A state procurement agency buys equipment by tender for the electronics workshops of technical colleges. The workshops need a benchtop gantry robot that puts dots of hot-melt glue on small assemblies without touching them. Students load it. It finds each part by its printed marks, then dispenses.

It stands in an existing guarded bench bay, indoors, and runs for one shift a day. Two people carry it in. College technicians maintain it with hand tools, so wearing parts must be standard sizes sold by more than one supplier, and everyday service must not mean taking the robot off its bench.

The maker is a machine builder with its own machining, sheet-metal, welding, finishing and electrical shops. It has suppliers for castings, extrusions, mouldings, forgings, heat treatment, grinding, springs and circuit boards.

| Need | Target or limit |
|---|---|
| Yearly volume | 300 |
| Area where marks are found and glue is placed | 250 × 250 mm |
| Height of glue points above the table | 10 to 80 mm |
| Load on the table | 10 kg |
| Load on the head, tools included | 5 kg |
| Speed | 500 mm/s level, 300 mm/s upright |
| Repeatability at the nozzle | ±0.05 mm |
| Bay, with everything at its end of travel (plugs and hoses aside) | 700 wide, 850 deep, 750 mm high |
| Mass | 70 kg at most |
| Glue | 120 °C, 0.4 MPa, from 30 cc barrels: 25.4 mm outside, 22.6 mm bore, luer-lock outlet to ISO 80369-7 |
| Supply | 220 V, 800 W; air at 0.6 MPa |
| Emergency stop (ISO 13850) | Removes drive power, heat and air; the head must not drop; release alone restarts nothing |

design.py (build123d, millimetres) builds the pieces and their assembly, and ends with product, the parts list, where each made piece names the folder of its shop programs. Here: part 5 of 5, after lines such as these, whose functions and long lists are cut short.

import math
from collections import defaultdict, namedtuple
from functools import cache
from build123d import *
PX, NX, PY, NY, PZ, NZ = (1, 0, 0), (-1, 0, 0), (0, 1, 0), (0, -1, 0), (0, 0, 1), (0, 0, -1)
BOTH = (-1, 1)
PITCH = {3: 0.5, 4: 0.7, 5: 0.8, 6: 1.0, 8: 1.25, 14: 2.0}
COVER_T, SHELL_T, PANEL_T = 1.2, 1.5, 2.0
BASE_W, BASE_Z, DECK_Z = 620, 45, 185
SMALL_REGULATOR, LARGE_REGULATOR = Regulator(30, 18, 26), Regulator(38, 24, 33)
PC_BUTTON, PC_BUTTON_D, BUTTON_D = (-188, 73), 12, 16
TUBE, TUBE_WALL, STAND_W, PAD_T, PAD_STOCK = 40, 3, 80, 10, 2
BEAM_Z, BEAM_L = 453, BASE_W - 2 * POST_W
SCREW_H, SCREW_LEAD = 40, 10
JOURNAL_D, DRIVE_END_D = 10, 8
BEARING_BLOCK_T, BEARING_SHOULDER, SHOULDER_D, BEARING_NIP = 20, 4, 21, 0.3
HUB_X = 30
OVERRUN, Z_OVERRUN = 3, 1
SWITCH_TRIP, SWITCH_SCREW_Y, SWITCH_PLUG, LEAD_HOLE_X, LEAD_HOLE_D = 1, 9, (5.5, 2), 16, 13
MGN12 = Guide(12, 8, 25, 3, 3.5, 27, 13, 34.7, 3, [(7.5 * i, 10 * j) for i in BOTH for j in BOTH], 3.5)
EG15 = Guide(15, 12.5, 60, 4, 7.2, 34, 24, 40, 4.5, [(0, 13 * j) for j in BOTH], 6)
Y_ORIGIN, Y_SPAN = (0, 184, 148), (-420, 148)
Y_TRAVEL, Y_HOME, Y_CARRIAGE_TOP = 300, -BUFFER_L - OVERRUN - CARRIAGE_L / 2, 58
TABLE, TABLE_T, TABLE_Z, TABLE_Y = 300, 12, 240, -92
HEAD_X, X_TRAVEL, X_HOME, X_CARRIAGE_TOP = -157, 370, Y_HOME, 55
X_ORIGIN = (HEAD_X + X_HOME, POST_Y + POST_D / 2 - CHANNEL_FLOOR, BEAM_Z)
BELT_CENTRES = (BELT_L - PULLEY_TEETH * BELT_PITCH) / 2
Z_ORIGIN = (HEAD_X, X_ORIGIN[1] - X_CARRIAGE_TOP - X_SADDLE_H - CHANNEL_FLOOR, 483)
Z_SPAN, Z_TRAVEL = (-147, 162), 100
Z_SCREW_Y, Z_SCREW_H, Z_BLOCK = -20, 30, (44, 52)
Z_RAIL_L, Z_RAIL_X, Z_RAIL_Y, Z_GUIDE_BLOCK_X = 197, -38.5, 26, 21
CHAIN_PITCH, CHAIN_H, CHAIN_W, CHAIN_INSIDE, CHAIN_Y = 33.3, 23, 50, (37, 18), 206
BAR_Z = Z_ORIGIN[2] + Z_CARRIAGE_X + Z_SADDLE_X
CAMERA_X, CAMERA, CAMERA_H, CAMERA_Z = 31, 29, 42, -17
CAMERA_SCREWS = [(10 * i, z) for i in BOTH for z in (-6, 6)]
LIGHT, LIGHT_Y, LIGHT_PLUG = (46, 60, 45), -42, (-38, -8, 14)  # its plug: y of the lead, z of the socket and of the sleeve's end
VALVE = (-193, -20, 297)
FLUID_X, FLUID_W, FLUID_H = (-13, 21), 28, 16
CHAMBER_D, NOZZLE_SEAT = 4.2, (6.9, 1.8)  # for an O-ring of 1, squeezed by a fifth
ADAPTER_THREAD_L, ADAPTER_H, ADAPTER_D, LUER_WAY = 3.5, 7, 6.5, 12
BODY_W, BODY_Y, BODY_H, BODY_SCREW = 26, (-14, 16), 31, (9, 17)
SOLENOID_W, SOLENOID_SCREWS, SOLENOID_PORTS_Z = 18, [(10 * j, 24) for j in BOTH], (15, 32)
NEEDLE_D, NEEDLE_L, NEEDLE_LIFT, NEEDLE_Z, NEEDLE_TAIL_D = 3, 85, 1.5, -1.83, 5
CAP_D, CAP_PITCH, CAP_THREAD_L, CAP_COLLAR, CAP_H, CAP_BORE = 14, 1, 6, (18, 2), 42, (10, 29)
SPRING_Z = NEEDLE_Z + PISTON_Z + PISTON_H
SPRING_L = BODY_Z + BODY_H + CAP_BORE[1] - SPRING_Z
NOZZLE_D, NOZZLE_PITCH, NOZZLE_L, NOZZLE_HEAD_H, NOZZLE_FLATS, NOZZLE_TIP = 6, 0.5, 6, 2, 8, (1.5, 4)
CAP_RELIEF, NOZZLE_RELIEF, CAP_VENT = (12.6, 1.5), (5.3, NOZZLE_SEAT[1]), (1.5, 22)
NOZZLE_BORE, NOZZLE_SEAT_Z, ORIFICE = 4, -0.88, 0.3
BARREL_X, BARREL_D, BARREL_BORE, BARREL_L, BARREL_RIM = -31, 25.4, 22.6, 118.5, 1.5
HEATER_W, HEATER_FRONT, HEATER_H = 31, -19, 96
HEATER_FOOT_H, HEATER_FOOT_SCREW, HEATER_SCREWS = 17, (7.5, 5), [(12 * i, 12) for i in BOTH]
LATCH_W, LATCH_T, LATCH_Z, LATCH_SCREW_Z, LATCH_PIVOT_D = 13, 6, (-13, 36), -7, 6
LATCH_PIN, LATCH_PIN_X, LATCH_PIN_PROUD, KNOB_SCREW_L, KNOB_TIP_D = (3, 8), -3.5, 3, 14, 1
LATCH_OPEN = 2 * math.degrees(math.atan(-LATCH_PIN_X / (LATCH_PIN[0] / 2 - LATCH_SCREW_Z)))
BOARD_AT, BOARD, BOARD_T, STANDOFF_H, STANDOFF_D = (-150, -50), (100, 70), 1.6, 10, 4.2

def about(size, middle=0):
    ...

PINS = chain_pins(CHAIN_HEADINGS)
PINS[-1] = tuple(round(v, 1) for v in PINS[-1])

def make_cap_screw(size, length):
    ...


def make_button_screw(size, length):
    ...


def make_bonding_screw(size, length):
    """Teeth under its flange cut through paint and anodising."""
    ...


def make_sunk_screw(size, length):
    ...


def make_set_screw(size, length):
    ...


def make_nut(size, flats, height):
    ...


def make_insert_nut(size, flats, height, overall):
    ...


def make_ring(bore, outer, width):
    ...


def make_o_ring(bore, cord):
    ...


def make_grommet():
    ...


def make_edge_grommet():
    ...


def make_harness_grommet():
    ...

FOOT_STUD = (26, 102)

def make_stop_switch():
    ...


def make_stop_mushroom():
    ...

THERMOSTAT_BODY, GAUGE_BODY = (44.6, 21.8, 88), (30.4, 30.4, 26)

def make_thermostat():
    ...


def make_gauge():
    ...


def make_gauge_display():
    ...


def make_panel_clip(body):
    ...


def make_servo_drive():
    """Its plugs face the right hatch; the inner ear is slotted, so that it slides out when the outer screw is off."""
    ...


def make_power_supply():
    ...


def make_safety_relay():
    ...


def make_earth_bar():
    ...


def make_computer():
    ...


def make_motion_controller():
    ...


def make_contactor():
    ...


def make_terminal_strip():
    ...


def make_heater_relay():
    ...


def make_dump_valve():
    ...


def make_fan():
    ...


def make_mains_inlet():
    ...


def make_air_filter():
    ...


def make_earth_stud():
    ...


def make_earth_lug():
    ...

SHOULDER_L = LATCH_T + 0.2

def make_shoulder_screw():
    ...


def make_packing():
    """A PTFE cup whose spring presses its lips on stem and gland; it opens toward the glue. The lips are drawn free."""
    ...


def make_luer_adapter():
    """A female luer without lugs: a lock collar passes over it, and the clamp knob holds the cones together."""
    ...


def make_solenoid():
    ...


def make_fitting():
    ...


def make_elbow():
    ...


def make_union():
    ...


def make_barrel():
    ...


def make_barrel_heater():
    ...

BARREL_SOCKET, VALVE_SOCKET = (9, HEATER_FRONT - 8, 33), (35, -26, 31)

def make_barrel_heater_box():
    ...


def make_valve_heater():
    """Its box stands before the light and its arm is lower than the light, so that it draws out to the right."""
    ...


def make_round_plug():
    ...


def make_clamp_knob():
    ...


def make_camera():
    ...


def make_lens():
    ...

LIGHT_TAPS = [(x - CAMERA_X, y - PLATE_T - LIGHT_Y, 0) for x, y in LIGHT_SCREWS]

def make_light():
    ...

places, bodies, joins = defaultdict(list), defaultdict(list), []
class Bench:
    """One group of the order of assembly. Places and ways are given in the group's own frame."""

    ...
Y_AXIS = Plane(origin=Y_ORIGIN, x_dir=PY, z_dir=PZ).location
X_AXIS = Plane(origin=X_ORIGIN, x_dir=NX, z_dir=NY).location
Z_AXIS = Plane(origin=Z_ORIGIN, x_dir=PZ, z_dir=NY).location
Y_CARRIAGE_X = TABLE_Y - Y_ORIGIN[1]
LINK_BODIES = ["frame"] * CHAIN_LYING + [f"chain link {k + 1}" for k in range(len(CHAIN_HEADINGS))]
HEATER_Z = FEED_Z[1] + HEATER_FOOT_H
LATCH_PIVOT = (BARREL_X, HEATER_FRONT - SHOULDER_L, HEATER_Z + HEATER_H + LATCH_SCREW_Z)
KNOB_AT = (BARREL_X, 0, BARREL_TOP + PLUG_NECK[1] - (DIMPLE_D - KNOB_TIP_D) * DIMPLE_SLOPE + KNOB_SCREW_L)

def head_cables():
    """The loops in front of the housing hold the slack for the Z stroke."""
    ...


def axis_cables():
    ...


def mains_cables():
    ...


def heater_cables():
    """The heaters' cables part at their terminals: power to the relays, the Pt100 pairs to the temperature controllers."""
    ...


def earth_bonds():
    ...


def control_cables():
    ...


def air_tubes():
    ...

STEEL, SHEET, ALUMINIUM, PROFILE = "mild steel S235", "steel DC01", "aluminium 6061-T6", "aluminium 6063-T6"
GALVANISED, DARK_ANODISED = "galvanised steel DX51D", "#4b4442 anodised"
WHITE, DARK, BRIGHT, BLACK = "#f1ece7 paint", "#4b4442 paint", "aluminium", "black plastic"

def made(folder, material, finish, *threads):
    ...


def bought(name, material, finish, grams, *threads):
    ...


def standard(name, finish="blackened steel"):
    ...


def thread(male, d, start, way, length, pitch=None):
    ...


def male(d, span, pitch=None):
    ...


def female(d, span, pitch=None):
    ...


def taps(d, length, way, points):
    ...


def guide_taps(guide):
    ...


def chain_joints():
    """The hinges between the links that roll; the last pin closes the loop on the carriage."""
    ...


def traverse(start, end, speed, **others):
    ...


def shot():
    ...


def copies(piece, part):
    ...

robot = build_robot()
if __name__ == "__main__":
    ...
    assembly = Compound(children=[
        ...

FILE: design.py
        *copies("Button nut M16", make_nut(16, 19, 3)),  # Button nut M16
        *copies("Stop switch", make_stop_switch()),  # Stop switch
        *copies("Stop mushroom", make_stop_mushroom()),  # Stop mushroom
        *copies("Temperature controller", make_thermostat()),  # Temperature controller
        *copies("Controller clip", make_panel_clip(THERMOSTAT_BODY)),  # Controller clip
        *copies("Pressure gauge", make_gauge()),  # Pressure gauge
        *copies("Gauge display", make_gauge_display()),  # Gauge display
        *copies("Gauge clip", make_panel_clip(GAUGE_BODY)),  # Gauge clip
        *copies("Servo drive", make_servo_drive()),  # Servo drive
        *copies("Power supply", make_power_supply()),  # Power supply
        *copies("Computer", make_computer()),  # Computer
        *copies("Motion controller", make_motion_controller()),  # Motion controller
        *copies("Contactor", make_contactor()),  # Contactor
        *copies("Terminal strip", make_terminal_strip()),  # Terminal strip
        *copies("Heater terminals", make_terminal_strip()),  # Heater terminals
        *copies("Safety relay", make_safety_relay()),  # Safety relay
        *copies("Earth bar", make_earth_bar()),  # Earth bar
        *copies("Heater relay", make_heater_relay()),  # Heater relay
        *copies("Dump valve", make_dump_valve()),  # Dump valve
        *copies("Fan", make_fan()),  # Fan
        *copies("Mains inlet", make_mains_inlet()),  # Mains inlet
        *copies("Air filter", make_air_filter()),  # Air filter
        *copies("Earth stud", make_earth_stud()),  # Earth stud
        *copies("Earth lug", make_earth_lug()),  # Earth lug
        *copies("Standoff", make_ring(3, STANDOFF_D, STANDOFF_H)),  # Standoff
        *copies("Grommet", make_grommet()),  # Grommet
        *copies("Edge grommet", make_edge_grommet()),  # Edge grommet
        *copies("Harness grommet", make_harness_grommet()),  # Harness grommet
        *copies("Latch pivot", make_shoulder_screw()),  # Latch pivot
        *copies("Sealing washer", make_ring(3.2, 6, 1)),  # Sealing washer
        *copies("Luer adapter", make_luer_adapter()),  # Luer adapter
        *copies("Needle packing", make_packing()),  # Needle packing
        *copies("Nozzle seal", make_o_ring(5, 1)),  # Nozzle seal
        *copies("Stem seal", make_o_ring(3, 1.5)),  # Stem seal
        *copies("Piston seal", make_o_ring(9, 1.5)),  # Piston seal
        *copies("Plug seal", make_o_ring(19, 2)),  # Plug seal
        *copies("Solenoid", make_solenoid()),  # Solenoid
        *copies("Push-in fitting", make_fitting()),  # Push-in fitting
        *copies("Elbow fitting", make_elbow()),  # Elbow fitting
        *copies("Tube union", make_union()),  # Tube union
        *copies("Barrel", make_barrel()),  # Barrel
        *copies("Barrel heater", make_barrel_heater()),  # Barrel heater
        *copies("Barrel heater box", make_barrel_heater_box()),  # Barrel heater box
        *copies("Valve heater", make_valve_heater()),  # Valve heater
        *copies("Heater plug", make_round_plug()),  # Heater plug
        *copies("Clamp knob", make_clamp_knob()),  # Clamp knob
        *copies("Camera", make_camera()),  # Camera
        *copies("Lens", make_lens()),  # Lens
        *copies("Coaxial light", make_light()),  # Coaxial light
        *copies("Insert nut M4", make_insert_nut(4, 7, 3.2, 5)),  # Insert nut M4
        *copies("Insert nut M5", make_insert_nut(5, 8, 4.7, 6.2)),  # Insert nut M5
        *copies("Thin nut M5", make_nut(5, 8, 2.5)),  # Thin nut M5
        *copies("Washer M5", make_ring(5.3, 10, 1)),  # Washer M5
        *copies("Table screw", make_cap_screw(5, 16)),  # Table screw
        *copies("Valve screw", make_cap_screw(3, 40)),  # Valve screw
        *copies("Stack screw", make_cap_screw(3, 30)),  # Stack screw
        *copies("Bonding screw M3x5", make_bonding_screw(3, 5)),  # Bonding screw M3x5
        *copies("Bonding screw M4x8", make_bonding_screw(4, 8)),  # Bonding screw M4x8
        *copies("Button screw M3x5", make_button_screw(3, 5)),  # Button screw M3x5
        *copies("Button screw M3x6", make_button_screw(3, 6)),  # Button screw M3x6
        *copies("Button screw M4x6", make_button_screw(4, 6)),  # Button screw M4x6
        *copies("Button screw M4x8", make_button_screw(4, 8)),  # Button screw M4x8
        *copies("Button screw M4x16", make_button_screw(4, 16)),  # Button screw M4x16
        *copies("Button screw M4x35", make_button_screw(4, 35)),  # Button screw M4x35
        *copies("Cap screw M3x8", make_cap_screw(3, 8)),  # Cap screw M3x8
        *copies("Cap screw M3x10", make_cap_screw(3, 10)),  # Cap screw M3x10
        *copies("Cap screw M3x12", make_cap_screw(3, 12)),  # Cap screw M3x12
        *copies("Cap screw M3x20", make_cap_screw(3, 20)),  # Cap screw M3x20
        *copies("Cap screw M3x25", make_cap_screw(3, 25)),  # Cap screw M3x25
        *copies("Cap screw M3x30", make_cap_screw(3, 30)),  # Cap screw M3x30
        *copies("Cap screw M3x40", make_cap_screw(3, 40)),  # Cap screw M3x40
        *copies("Cap screw M4x8", make_cap_screw(4, 8)),  # Cap screw M4x8
        *copies("Cap screw M4x12", make_cap_screw(4, 12)),  # Cap screw M4x12
        *copies("Cap screw M4x14", make_cap_screw(4, 14)),  # Cap screw M4x14
        *copies("Cap screw M4x16", make_cap_screw(4, 16)),  # Cap screw M4x16
        *copies("Cap screw M4x20", make_cap_screw(4, 20)),  # Cap screw M4x20
        *copies("Cap screw M4x25", make_cap_screw(4, 25)),  # Cap screw M4x25
        *copies("Cap screw M5x12", make_cap_screw(5, 12)),  # Cap screw M5x12
        *copies("Cap screw M5x16", make_cap_screw(5, 16)),  # Cap screw M5x16
        *copies("Cap screw M5x18", make_cap_screw(5, 18)),  # Cap screw M5x18
        *copies("Cap screw M5x20", make_cap_screw(5, 20)),  # Cap screw M5x20
        *copies("Cap screw M5x25", make_cap_screw(5, 25)),  # Cap screw M5x25
        *copies("Cap screw M6x16", make_cap_screw(6, 16)),  # Cap screw M6x16
        *copies("Cap screw M8x30", make_cap_screw(8, 30)),  # Cap screw M8x30
        *copies("Set screw M4x4", make_set_screw(4, 4)),  # Set screw M4x4
        *copies("Set screw M5x20", make_set_screw(5, 20)),  # Set screw M5x20
        *copies("Sunk screw M3x8", make_sunk_screw(3, 8)),  # Sunk screw M3x8
        *copies("Sunk screw M3x12", make_sunk_screw(3, 12)),  # Sunk screw M3x12
        *copies("Sunk screw M5x16", make_sunk_screw(5, 16)),  # Sunk screw M5x16
    ])

    y_screw, x_screw = Bench("", Y_AXIS).point((0, 0, SCREW_H)), Bench("", X_AXIS).point((0, 0, SCREW_H))
    x_rotor, z_screw = Bench("", X_AXIS).point((0, 0, SCREW_H - BELT_CENTRES)), Bench("", Z_AXIS).point((0, Z_SCREW_Y, Z_SCREW_H))
    spring_z, on_valve = VALVE[2] + SPRING_Z, Bench("", Pos(*VALVE)).point
    ranges = {"Y": (Y_HOME - Y_CARRIAGE_X - Y_TRAVEL - OVERRUN, Y_HOME - Y_CARRIAGE_X + OVERRUN), "X": (-OVERRUN, X_TRAVEL + OVERRUN),
              "Z": about(Z_TRAVEL + 2 * Z_OVERRUN)}
    sensor = bought("slotted optical sensor 24 V, with plug", "PC", BLACK, 4, *taps(3, 5, PZ, [(0, j * SWITCH_SCREW_Y, 0) for j in BOTH]))
    product = {
        "name": "Benchtop dispensing gantry robot",
        "yearly": 300,
        "pieces": {
            "Frame rail": made("frame_rail", STEEL, DARK),
            "Cross tube": made("cross_tube", STEEL, DARK),
            "Bed stand": made("bed_stand", STEEL, DARK),
            "Post stand": made("post_stand", STEEL, DARK),
            "Bed pad": made("bed_pad", STEEL, DARK),
            "Post pad": made("post_pad", STEEL, DARK),
            "Shell": made("shell", SHEET, WHITE),
            "Shell side": made("shell_side", SHEET, WHITE),
            "Hatch": made("hatch", SHEET, WHITE),
            "Deck rib": made("deck_rib", SHEET, WHITE),
            "Reveal": made("reveal", SHEET, WHITE),
            "Panel frame": made("panel_frame", SHEET, WHITE),
            "Front panel": made("front_panel", SHEET, "#3f3a3a paint"),
            "Key plate": made("key_plate", "stainless steel 304", "stainless steel"),
            "Tray": made("tray", GALVANISED, "zinc steel"),
            "Rear panel": made("rear_panel", SHEET, WHITE),
            "Interface board": made("interface_board", "FR4", "green plastic"),
            "Left post": made("left_post", PROFILE, DARK),
            "Right post": made("right_post", PROFILE, DARK),
            "Post cap": made("post_cap", ALUMINIUM, DARK),
            "Harness cap": made("harness_cap", ALUMINIUM, DARK),
            "Hood": made("hood", SHEET, DARK),
            "Hood front": made("hood_front", SHEET, DARK),
            "Hood back": made("hood_back", SHEET, DARK),
            "Hood floor": made("hood_floor", SHEET, DARK),
            "Chain bracket": made("chain_bracket", GALVANISED, "zinc steel"),
            "Y bed": made("y_bed", PROFILE, DARK_ANODISED),
            "Beam": made("beam", PROFILE, DARK_ANODISED),
            "Beam hatch": made("beam_hatch", SHEET, DARK),
            "Beam end cap": made("beam_end_cap", SHEET, DARK),
            "Z body": made("z_body", PROFILE, DARK_ANODISED),
            "End block": made("end_block", ALUMINIUM, BRIGHT),
            "Bearing block": made("bearing_block", ALUMINIUM, BRIGHT),
            "Z bearing block": made("z_bearing_block", ALUMINIUM, BRIGHT),
            "Bearing cap": made("bearing_cap", STEEL, "zinc steel"),
            "Y motor plate": made("y_motor_plate", ALUMINIUM, BRIGHT),
            "X motor plate": made("x_motor_plate", ALUMINIUM, BRIGHT),
            "Z motor plate": made("z_motor_plate", ALUMINIUM, BRIGHT),
            "Z stop": made("z_stop", ALUMINIUM, BRIGHT),
            "Lower stop": made("lower_stop", ALUMINIUM, BRIGHT),
            "Flag": made("flag", SHEET, "zinc steel"),
            "Y carriage": made("y_carriage", ALUMINIUM, BRIGHT),
            "X carriage": made("x_carriage", ALUMINIUM, BRIGHT),
            "Z carriage": made("z_carriage", ALUMINIUM, BRIGHT),
            "Y saddle": made("y_saddle", ALUMINIUM, BRIGHT),
            "X saddle": made("x_saddle", ALUMINIUM, BRIGHT),
            "Z saddle": made("z_saddle", ALUMINIUM, BRIGHT),
            "Table": made("table", ALUMINIUM, BRIGHT),
            "Y cover": made("y_cover", SHEET, DARK),
            "Beam cover": made("beam_cover", SHEET, WHITE),
            "Z cover": made("z_cover", SHEET, DARK),
            "Z cover end": made("z_cover_end", SHEET, DARK),
            "Tool bar": made("tool_bar", ALUMINIUM, BRIGHT),
            "Valve plate": made("valve_plate", ALUMINIUM, BRIGHT),
            "Camera block": made("camera_block", ALUMINIUM, BRIGHT),
            "Light bracket": made("light_bracket", ALUMINIUM, BRIGHT),
            "Valve mount": made("valve_mount", "phenolic laminate", "#1a1c3c plastic"),
            "Valve body": made("valve_body", ALUMINIUM, "#1c35b0 anodised", female(CAP_D, (BODY_H - CAP_THREAD_L - 1, BODY_H), CAP_PITCH)),
            "Seal block": made("seal_block", "phenolic laminate", "#85735f plastic"),
            "Needle guide": made("needle_guide", "PPS-GF40", "#85735f plastic"),
            "Fluid block": made("fluid_block", "brass C360", "brass", female(NOZZLE_D, (NOZZLE_SEAT[1], NOZZLE_L + 0.8), NOZZLE_PITCH)),
            "Needle": made("needle", "stainless steel 420", "stainless steel"),
            "Spring cap": made("spring_cap", ALUMINIUM, "#2a2626 anodised", male(CAP_D, (-CAP_THREAD_L, -CAP_RELIEF[1]), CAP_PITCH), female(5, (CAP_BORE[1], CAP_H))),
            "Needle spring": made("needle_spring", "spring steel", "steel"),
            "Heater foot": made("heater_foot", ALUMINIUM, "#9a8cb4 anodised"),
            "Barrel plug": made("barrel_plug", ALUMINIUM, "#2a2626 anodised"),
            "Barrel latch": made("barrel_latch", ALUMINIUM, "#2a2626 anodised"),
            "Foot sleeve": bought("round long nut M14, 22 x 40, for welding", STEEL, DARK, 74, female(14, (0, TUBE))),
            "Clinch nut M3": standard("CLINCH M3", "zinc steel"),
            "Clinch nut M4": standard("CLINCH M4", "zinc steel"),
            "Tray earth stud": standard("STUD M4x12", "zinc steel"),
            "Dowel": standard("ISO2338 4x16", "steel"),
            "Latch pin": standard("ISO2338 3x8", "steel"),
            "Levelling foot": bought("levelling foot 50, M14 x 75", "steel", "chrome", 210, male(14, FOOT_STUD)),
            "Foot pad": bought("levelling foot 50, M14 x 75", "rubber", "black rubber", 8),
            "Foot lock nut": standard("ISO4035 M14", "zinc steel"),
            "Y rail": bought("profile rail MGN12, 395 long", "steel", "steel", 257),
            "X rail": bought("profile rail MGN12, 470 long", "steel", "steel", 305),
            "Z rail": bought("profile rail EGR15U, 197 long", "steel", "steel", 246),
            "Guide block 12": bought("linear ball guide block MGN12C", "steel", "steel", 34, *guide_taps(MGN12)),
            "Guide block 15": bought("linear ball guide block EGH15SA", "steel", "steel", 90, *guide_taps(EG15)),
            "Y ball screw": bought("ball screw 1610 C5, 459 long, with nut", "steel", "steel", 620, male(JOURNAL_D, (BEARING_BLOCK_T - 1, HUB_X), 1)),
            "Y ball nut": bought("ball screw 1610 C5, 459 long, with nut", "steel", "steel", 190),
            "X ball screw": bought("ball screw 1210 C5, 535 long, with nut", "steel", "steel", 410, male(JOURNAL_D, (BEARING_BLOCK_T - 1, HUB_X), 1)),
            "X ball nut": bought("ball screw 1210 C5, 535 long, with nut", "steel", "steel", 115),
            "Z ball screw": bought("ball screw 1210 C5, 185 long, with nut", "steel", "steel", 137, male(JOURNAL_D, (BEARING_BLOCK_T - 1, HUB_X), 1)),
            "Z ball nut": bought("ball screw 1210 C5, 185 long, with nut", "steel", "steel", 115),
            "Thrust bearing outer ring": bought("angular-contact ball bearing 7000A, 10 x 26 x 8", "steel", "steel", 13),
            "Thrust bearing inner ring": bought("angular-contact ball bearing 7000A, 10 x 26 x 8", "steel", "steel", 6),
            "End bearing outer ring": standard("BEARING 608", "steel"),
            "End bearing inner ring": standard("BEARING 608", "steel"),
            "Lock nut": bought("bearing lock nut RN10, M10 x 1, with locking screw", "steel", "blackened steel", 10, female(JOURNAL_D, (0, 8), 1)),
            "Y coupling": bought("double-disc clamp coupling 29 x 33, bores 8 and 14", "aluminium", BRIGHT, 45),
            "Z coupling": bought("double-disc clamp coupling 19 x 26, bores 8 and 8", "aluminium", BRIGHT, 17),
            "Screw pulley": bought("toothed pulley HTD 5M, 20 teeth, clamp hub, bore 8", "aluminium", BRIGHT, 32),
            "Motor pulley": bought("toothed pulley HTD 5M, 20 teeth, no flanges, clamp hub, bore 14", "aluminium", BRIGHT, 23),
            "Belt": bought("toothed belt HTD 350-5M-9", "rubber", "black rubber", 13),
            "Servo 200 W": bought("AC servo motor 60, 220 V 200 W, 0.64 N m, 3000 rpm, 17-bit encoder", "steel", "black paint", 600),
            "Rotor 200 W": bought("AC servo motor 60, 220 V 200 W, 0.64 N m, 3000 rpm, 17-bit encoder", "steel", "steel", 250),
            "Servo 100 W": bought("AC servo motor 40, 220 V 100 W, 0.32 N m, 17-bit encoder, with brake", "steel", "black paint", 520),
            "Rotor 100 W": bought("AC servo motor 40, 220 V 100 W, 0.32 N m, 17-bit encoder, with brake", "steel", "steel", 120),
            "Buffer": bought("urethane buffer 12 x 10, 90 Shore A, with M4 stud", "TPU", "#c8a03c plastic", 3, male(4, (-5, 0))),
            "Home switch": sensor,
            "Limit switch": sensor,
            "Chain link": bought("drag chain link 18 x 37, R48", "PA6", "#1f1c1b plastic", 12),
            "Chain fixed end": bought("drag chain end bracket 18 x 37, with holes and cable clamp", "PA6", "#1f1c1b plastic", 10),
            "Cable tie": bought("cable tie 2.5", "PA6", "white plastic", 0.1),
            "Cable bush": bought("rubber cable sleeve 11 x 8", "rubber", "black rubber", 0.4),
            "Chain moving end": bought("drag chain end bracket 18 x 37, with pins and cable clamp", "PA6", "#1f1c1b plastic", 12),
            "Barrel regulator": bought("precision air regulator 0.4 MPa", "aluminium", BRIGHT, 140, male(SMALL_REGULATOR.neck, (-PANEL_T, 6), 1)),
            "Barrel regulator nut": bought("panel nut M18 x 1", "acetal (POM)", BLACK, 2, female(SMALL_REGULATOR.neck, (0, 4), 1)),
            "Barrel regulator knob": bought("push-lock regulator knob 26", "acetal (POM)", "#a1948a plastic", 8),
            "Valve regulator": bought("air regulator 0.85 MPa", "aluminium", BRIGHT, 200, male(LARGE_REGULATOR.neck, (-PANEL_T, 6), 1)),
            "Valve regulator nut": bought("panel nut M24 x 1", "acetal (POM)", BLACK, 2, female(LARGE_REGULATOR.neck, (0, 4), 1)),
            "Valve regulator knob": bought("push-lock regulator knob 33", "acetal (POM)", "#a1948a plastic", 12),
            "Computer button": bought("metal push button 12 mm, 24 V", "stainless steel", "chrome", 10, male(PC_BUTTON_D, (-14, 0), 1)),
            "Heater button": bought("latching metal push switch 16 mm, 250 V 3 A", "stainless steel", "chrome", 18, male(BUTTON_D, (-14, 0), 1)),
            "Key": bought("metal push button 16 mm, 24 V", "stainless steel", "chrome", 18, male(BUTTON_D, (-14, 0), 1)),
            "Button nut M12": bought("panel nut M12 x 1", "brass", "chrome", 1, female(12, (0, 2.5), 1)),
            "Button nut M16": bought("panel nut M16 x 1", "brass", "chrome", 3, female(16, (0, 3), 1)),
            "Stop switch": bought("emergency stop switch 16 mm, two NC contacts, 250 V 3 A", "PA6", "#e6c7a0 plastic", 16, male(BUTTON_D, (-14, 0), 1)),
            "Stop mushroom": bought("emergency stop switch 16 mm, two NC contacts, 250 V 3 A", "PA6", "#dc2420 plastic", 8),
            "Temperature controller": bought("temperature controller 1/32 DIN, 220 V, Pt100 input, relay driver and alarm outputs", "PC", "#1d1b1b plastic", 90),
            "Controller clip": bought("panel clip 1/32 DIN", "acetal (POM)", "white plastic", 5),
            "Pressure gauge": bought("digital pressure gauge 1 MPa, 24 V, with panel adapter", "PC", "#e6d9d3 plastic", 40),
            "Gauge display": bought("digital pressure gauge 1 MPa, 24 V, with panel adapter", "PC", "#23242c plastic", 1),
            "Gauge clip": bought("panel clip for a 30 mm gauge", "acetal (POM)", "white plastic", 5),
            "Servo drive": bought("servo drive 220 V 200 W, 1.6 A, 5.8 A peak, with alarm and brake outputs", "PC", "#3a3d42 plastic", 750),
            "Power supply": bought("enclosed power supply 220 V to 24 V 14.6 A", "aluminium", BRIGHT, 680),
            "Computer": bought("fanless industrial computer 24 V 40 W, with PoE port", "aluminium", "black paint", 1100),
            "Motion controller": bought("three-axis motion controller 24 V, 24 inputs, 16 outputs", "steel", "#2f4f7f paint", 380),
            "Contactor": bought("contactor 9 A, three poles and a mirror contact, 24 V coil", "PA6", "grey plastic", 220),
            "Terminal strip": bought("covered terminal strip, 8 ways, 15 A", "PA6", "grey plastic", 80),
            "Heater terminals": bought("covered terminal strip, 8 ways, two with 3.15 A fuses", "PA6", "grey plastic", 85),
            "Safety relay": bought("two-channel safety relay 24 V, two contacts of 6 A, monitored manual reset", "PA6", "#e8c51c plastic", 190),
            "Earth bar": bought("earth terminal bar, 8 ways", "brass", "brass", 60),
            "Heater relay": bought("solid-state relay 60 V DC 10 A", "PA6", BLACK, 95),
            "Dump valve": bought("3/2 solenoid dump valve 24 V 3 W with fittings", "aluminium", BRIGHT, 220),
            "Fan": bought("fan 80 x 25, 24 V 2 W", "PBT-GF30", BLACK, 80),
            "Mains inlet": bought("mains inlet IEC C14 with switch, 6.3 A fuse and filter, 250 V", "PA6", BLACK, 85),
            "Air filter": bought("air filter 5 um with bracket and 8 mm fittings", "aluminium", "grey plastic", 150),
            "Earth stud": bought("flanged earthing weld stud M4 x 8", STEEL, "steel", 1, male(4, (1, 9))),
            "Earth lug": bought("ring terminal M4, earth", "copper", "zinc steel", 2),
            "Standoff": standard("STANDOFF M3x10", "zinc steel"),
            "Grommet": bought("grommet for an 18 mm hole", "rubber", "black rubber", 1),
            "Edge grommet": bought("self-adhesive open edge grommet 36 x 20", "rubber", "black rubber", 1),
            "Harness grommet": bought("self-adhesive edge grommet for a 22 x 42 opening", "rubber", "black rubber", 1),
            "Latch pivot": bought("low-head shoulder screw 6 x 6, M4", "stainless steel", "stainless steel", 3, male(4, (-SHOULDER_L - 6, -SHOULDER_L))),
            "Sealing washer": bought("soft copper sealing washer M3", "copper", "copper", 0.2),
            "Nozzle": bought("jet nozzle 0.3 with lapped carbide seat, M6 x 0.5", "stainless steel", "stainless steel", 2,
                             male(NOZZLE_D, (NOZZLE_RELIEF[1], NOZZLE_L), NOZZLE_PITCH)),
            "Luer adapter": bought("female luer adapter M5 with gasket", "stainless steel", "stainless steel", 2, male(5, (-ADAPTER_THREAD_L, 0))),
            "Needle packing": {**bought("spring-energised PTFE rod seal 3 x 5.9", "PTFE", "white plastic", 0.1), "flexible": True},
            "Nozzle seal": {**standard("ORING 5x1", "black rubber"), "material": "rubber FKM"},
            "Stem seal": {**standard("ORING 3x1.5", "black rubber"), "material": "rubber FKM"},
            "Piston seal": {**standard("ORING 9x1.5", "black rubber"), "material": "rubber FKM"},
            "Plug seal": {**standard("ORING 19x2", "black rubber"), "material": "rubber FKM"},
            "Solenoid": bought("fast 3/2 solenoid valve 24 V 5 W, with socket", "aluminium", "#1a1818 paint", 85,
                               *taps(5, 5, PY, [(SOLENOID_W / 2 + 1, -FLUID_W / 2, z) for z in SOLENOID_PORTS_Z])),
            "Push-in fitting": bought("push-in fitting M5 with gasket, for 6 mm tube", "brass", "#2f9ae0 plastic", 4, male(5, (-4, 0))),
            "Elbow fitting": bought("swivel push-in elbow M5 with gasket, for 4 mm tube and 150 C", "brass", BLACK, 6, male(5, (-4, 0))),
            "Tube union": bought("push-in union for 6 mm tube", "PBT-GF30", BLACK, 5),
            "Barrel": bought("hot-melt glue barrel 30 cc with luer-lock outlet", "PPSU", "#e8d6dc plastic", 40),
            "Barrel heater": bought("barrel heater 30 cc, 24 V 60 W, with Pt100 and thermal fuse", "aluminium", "#dcb4c2 paint", 140,
                                    *taps(3, 10, PZ, [(x, y, 0) for x, y in HEATER_SCREWS]), *taps(4, 6.2, PY, [(0, HEATER_FRONT, HEATER_H + LATCH_SCREW_Z)])),
            "Barrel heater box": bought("barrel heater 30 cc, 24 V 60 W, with Pt100 and thermal fuse", "PPS-GF40", "#e2c9ae plastic", 12,
                                        thread(False, 9, BARREL_SOCKET, NZ, 6, 0.5)),
            "Valve heater": bought("cartridge heater 24 V 40 W with Pt100, thermal fuse and socket box", "PPS-GF40", "#efdccb plastic", 20,
                                   thread(False, 9, VALVE_SOCKET, NZ, 6, 0.5)),
            "Heater plug": bought("keyed round plug M9, 4 pins, 125 V 3 A", "brass", "chrome", 9, male(9, (-5, 0), 0.5)),
            "Clamp knob": bought("knurled thumb screw M5 x 14, cone point", "steel", BLACK, 7, male(5, (-KNOB_SCREW_L, 0))),

            "Camera": bought("industrial camera 29 x 29, GigE with PoE, C mount", "aluminium", "#1c2230 paint", 90, female(25.4, (-8, -2), 0.794),
                             *taps(3, 5, NY, [(x, CAMERA / 2, z - CAMERA_Z) for x, z in CAMERA_SCREWS])),
            "Lens": bought("C-mount lens 25 mm", "aluminium", "black paint", 60, male(25.4, (0, 4), 0.794)),
            "Coaxial light": bought("coaxial LED light 24 V 4 W", "aluminium", "#272322 paint", 170, *taps(4, 8, PY, [(-14, -LIGHT[1] / 2, -10)]),
                                    *taps(3, 7, NZ, LIGHT_TAPS)),
            "Insert nut M4": standard("ISO10511 M4", "zinc steel"),
            "Insert nut M5": standard("ISO7040 M5", "zinc steel"),
            "Thin nut M5": standard("ISO4035 M5"),
            "Washer M5": standard("ISO7089 M5", "zinc steel"),
            "Table screw": standard("ISO4762 M5x16", "stainless steel"),
            "Valve screw": standard("ISO4762 M3x40", "stainless steel"),
            "Stack screw": standard("ISO4762 M3x30", "stainless steel"),
            "Bonding screw M3x5": bought("serrated flange button screw M3 x 5", "stainless steel", "stainless steel", 0.6, male(3, (-5, 0))),
            "Bonding screw M4x8": bought("serrated flange button screw M4 x 8", "stainless steel", "stainless steel", 1.4, male(4, (-8, 0))),
            "Button screw M3x5": standard("ISO7380 M3x5", "stainless steel"),
            "Button screw M3x6": standard("ISO7380 M3x6", "stainless steel"),
            "Button screw M4x6": standard("ISO7380 M4x6", "stainless steel"),
            "Button screw M4x8": standard("ISO7380 M4x8", "stainless steel"),
            "Button screw M4x16": standard("ISO7380 M4x16"),
            "Button screw M4x35": standard("ISO7380 M4x35", "stainless steel"),
            "Cap screw M3x8": standard("ISO4762 M3x8"),
            "Cap screw M3x10": standard("ISO4762 M3x10"),
            "Cap screw M3x12": standard("ISO4762 M3x12"),
            "Cap screw M3x20": standard("ISO4762 M3x20"),
            "Cap screw M3x25": standard("ISO4762 M3x25"),
            "Cap screw M3x30": standard("ISO4762 M3x30"),
            "Cap screw M3x40": standard("ISO4762 M3x40"),
            "Cap screw M4x8": standard("ISO4762 M4x8"),
            "Cap screw M4x12": standard("ISO4762 M4x12"),
            "Cap screw M4x14": standard("ISO4762 M4x14"),
            "Cap screw M4x16": standard("ISO4762 M4x16"),
            "Cap screw M4x20": standard("ISO4762 M4x20"),
            "Cap screw M4x25": standard("ISO4762 M4x25"),
            "Cap screw M5x12": standard("ISO4762 M5x12"),
            "Cap screw M5x16": standard("ISO4762 M5x16"),
            "Cap screw M5x18": standard("ISO4762 M5x18"),
            "Cap screw M5x20": standard("ISO4762 M5x20"),
            "Cap screw M5x25": standard("ISO4762 M5x25"),
            "Cap screw M6x16": standard("ISO4762 M6x16"),
            "Cap screw M8x30": standard("ISO4762 M8x30"),
            "Set screw M4x4": standard("ISO4026 M4x4"),
            "Set screw M5x20": standard("ISO4026 M5x20"),
            "Sunk screw M3x8": standard("ISO10642 M3x8"),
            "Sunk screw M3x12": standard("ISO10642 M3x12"),
            "Sunk screw M5x16": standard("ISO10642 M5x16"),
        },
        "bodies": dict(bodies),
        "joins": joins,
        "joints": [
            {"name": "Y", "type": "slide", "on": "frame", "moves": "table", "at": [0, TABLE_Y, Y_ORIGIN[2]], "axis": PY, "range": ranges["Y"]},
            {"name": "X", "type": "slide", "on": "frame", "moves": "carriage", "at": [HEAD_X, X_ORIGIN[1], BEAM_Z], "axis": PX, "range": ranges["X"]},
            {"name": "Z", "type": "slide", "on": "carriage", "moves": "head", "at": [HEAD_X - Z_RAIL_Y, Z_ORIGIN[1], BAR_Z], "axis": PZ,
             "range": ranges["Z"]},
            {"name": "needle", "type": "slide", "on": "head", "moves": "needle", "at": [*VALVE[:2], spring_z], "axis": PZ, "range": [0, NEEDLE_LIFT]},
            {"name": "latch", "type": "hinge", "on": "head", "moves": "latch", "at": on_valve(LATCH_PIVOT), "axis": PY, "range": [0, LATCH_OPEN],
             "after": {"clamp knob": 1440}, "holds_by": ["Clamp knob-1", "Barrel plug-1"]},
            {"name": "clamp knob", "type": "screw", "on": "latch", "moves": "clamp knob", "at": on_valve(KNOB_AT), "axis": PZ, "pitch": PITCH[5],
             "range": [0, 4500], "comes_out": True},
            {"name": "Y screw", "type": "hinge", "on": "frame", "moves": "Y screw", "at": y_screw, "axis": NY},
            {"name": "X screw", "type": "hinge", "on": "frame", "moves": "X screw", "at": x_screw, "axis": NX},
            {"name": "X rotor", "type": "hinge", "on": "frame", "moves": "X rotor", "at": x_rotor, "axis": NX},
            {"name": "Z screw", "type": "hinge", "on": "carriage", "moves": "Z screw", "at": z_screw, "axis": NZ},
            *chain_joints(),
        ],
        "loops": [{"between": [LINK_BODIES[-1], "carriage"], "at": [PINS[-1][0], CHAIN_Y, PINS[-1][1]], "axis": NY}],
        "couples": [
            *[{"follows": f"{axis} screw", "drive": axis, "ratio": 360 / SCREW_LEAD, "between": [f"{axis} ball screw-1", f"{axis} ball nut-1"], "unit": True}
              for axis in "YXZ"],
            {"follows": "X rotor", "drive": "X screw", "between": ["Motor pulley-1", "Screw pulley-1"], "belt": "Belt-1"},
        ],
        "stops": [*[{"joint": axis, "at": ranges[axis][end], "between": [f"{axis} {piece}-1", f"Buffer-{k}"]} for axis, end, piece, k in (
                      ("Y", 1, "carriage", 1), ("Y", 0, "ball nut", 3), ("X", 0, "carriage", 5), ("X", 1, "ball nut", 7),
                      ("Z", 0, "carriage", 9), ("Z", 1, "carriage", 10))],
                  {"joint": "needle", "at": 0, "between": ["Needle-1", "Nozzle-1"]},
                  {"joint": "needle", "at": NEEDLE_LIFT, "between": ["Needle-1", "Set screw M5x20-1"]},
                  *[{"joint": "latch", "at": at, "between": ["Latch pin-1", "Barrel heater-1"]} for at in (0, LATCH_OPEN)],
                  {"joint": "clamp knob", "at": 0, "between": ["Clamp knob-1", "Barrel plug-1"]}],
        "springs": [{"copy": "Needle spring-1", "from": ["needle", [*VALVE[:2], spring_z]], "to": ["head", [*VALVE[:2], spring_z + SPRING_L]]}],
        # 0.64 and 0.32 N m (three times that at peak) on a lead of 10 at 90%; 0.6 MPa on the piston
        "drives": [
            {"joint": "Y", "by": ["Servo 200 W-1", "Rotor 200 W-1"], "rated": 360, "peak": 1080, "speed": 500},
            {"joint": "X", "by": ["Servo 200 W-2", "Rotor 200 W-2"], "rated": 340, "peak": 1020, "speed": 500},
            {"joint": "Z", "by": ["Servo 100 W-1", "Rotor 100 W-1"], "rated": 180, "peak": 540, "speed": 300, "brake": True},
            {"joint": "needle", "by": ["Valve body-1", "Needle-1"], "rated": 60, "peak": 60, "speed": 300},
        ],
        "tools": [{"on": "Nozzle-1", "at": [*VALVE[:2], VALVE[2] - NOZZLE_TIP[1]], "payload_kg": 5},
                  {"on": "Table-1", "at": [0, TABLE_Y, TABLE_Z], "payload_kg": 10}],
        "carries": [{"on": ["Table-1"], "newtons": 100}],
        # Mains, 220 V 4 A: inlet (switch, fuse, filter) to the terminal strip; its earth has a stud of its own on the tray. The strip feeds
        #   the 24 V supply, each temperature controller through its heater switch, and the contactor.
        # Earth: a second stud on the tray bonds frame, shell, rear panel and the earth bar. The bar has a green lead to the supply, each drive
        #   (and by its cable's core to its motor), the front panel, the beam, and through the chain to the Z body. Serrated screws bond the covers.
        # Switched mains, 220 V 3 A: two poles of the contactor to the three servo drives. Each drive reaches its motor by an orange cable of 6
        #   (0.5 mm2, 5.8 A peak), its encoder by a black one of 5, and the controller by a grey one of 4 (step, direction, enable, alarm).
        # 24 V, 8 A of 14.6: supply to computer (1.7 A), motion controller (0.6 A), fan, safety relay, and the contactor's third pole.
        # Switched 24 V, 5 A: third pole to the interface board (0.8 A) and the heater terminals. There each heater (2.5 and 1.7 A) has a fuse,
        #   its relay and its grey cable of 4.5 (2 x 0.5 mm2 and a Pt100 pair, which goes on to its temperature controller by a lead of its own).
        # Stop: both contacts of the mushroom go to the safety relay. Its first contact feeds the contactor's coil, its second the controller's
        #   stop input, which ends the program and clears every output. A stop cuts drives and heaters, sets the brake, shuts the jet and dumps
        #   the air. Releasing the mushroom starts nothing: the relay closes on the reset key only, and only if the contactor's mirror contact
        #   shows that it has opened. The axes are then homed and the program started by their keys.
        # Controller inputs, 16 of 24: three home switches, two limit switches, three keys, two gauges, stop, three drive alarms, two heaters ready.
        # Interface board: the controller switches jet solenoid (0.2 A), light (0.17 A) and dump valve (0.13 A). The Z brake (0.25 A, a pair in
        #   the Z motor's cable) is switched by the Z drive's own brake output, so it lifts only while the motor holds the head.
        # Each cable is drawn as one jacket that ends at one of its terminals, and without its service loop
        # The camera is fed by its network cable from the computer.
        # Air, 0.6 MPa: filter, dump valve, two regulators with their gauges, then barrel and solenoid by PTFE tubes; the exhaust goes into the Z housing.
        "cables": mains_cables() + heater_cables() + earth_bonds() + control_cables() + axis_cables() + head_cables() + air_tubes(),
        "order": robot.steps,
        "show": [
            *traverse(0, 70, 120, Y=(0, 190)),
            {"move": {"Z": -50}, "seconds": 0.5}, *shot(),
            *traverse(70, 320, 200), *shot(),
            {"move": {"Y": -50}, "seconds": 1.1}, *shot(),
            {"move": {"Z": 50}, "seconds": 0.6},
            *traverse(320, X_TRAVEL, 200),
            *traverse(X_TRAVEL, 0, 250, Y=(-50, 0), Z=(50, 0)),
        ],
        "spec": {"grams": 62000, "size": [BASE_W, None, 648], "volts": 220, "watts": 800, "hot": {"Barrel heater-1": 120, "Valve heater-1": 120},
                 "flows": [{"of": "glue", "bar": 4, "in": [VALVE[0] + BARREL_X, VALVE[1], VALVE[2] + HEATER_Z + 10],
                            "out": [*VALVE[:2], VALVE[2] - NOZZLE_TIP[1] + 0.5], "open": {"needle": NEEDLE_LIFT}, "shut": {"needle": 0}, "bore": ORIFICE}]},
    }
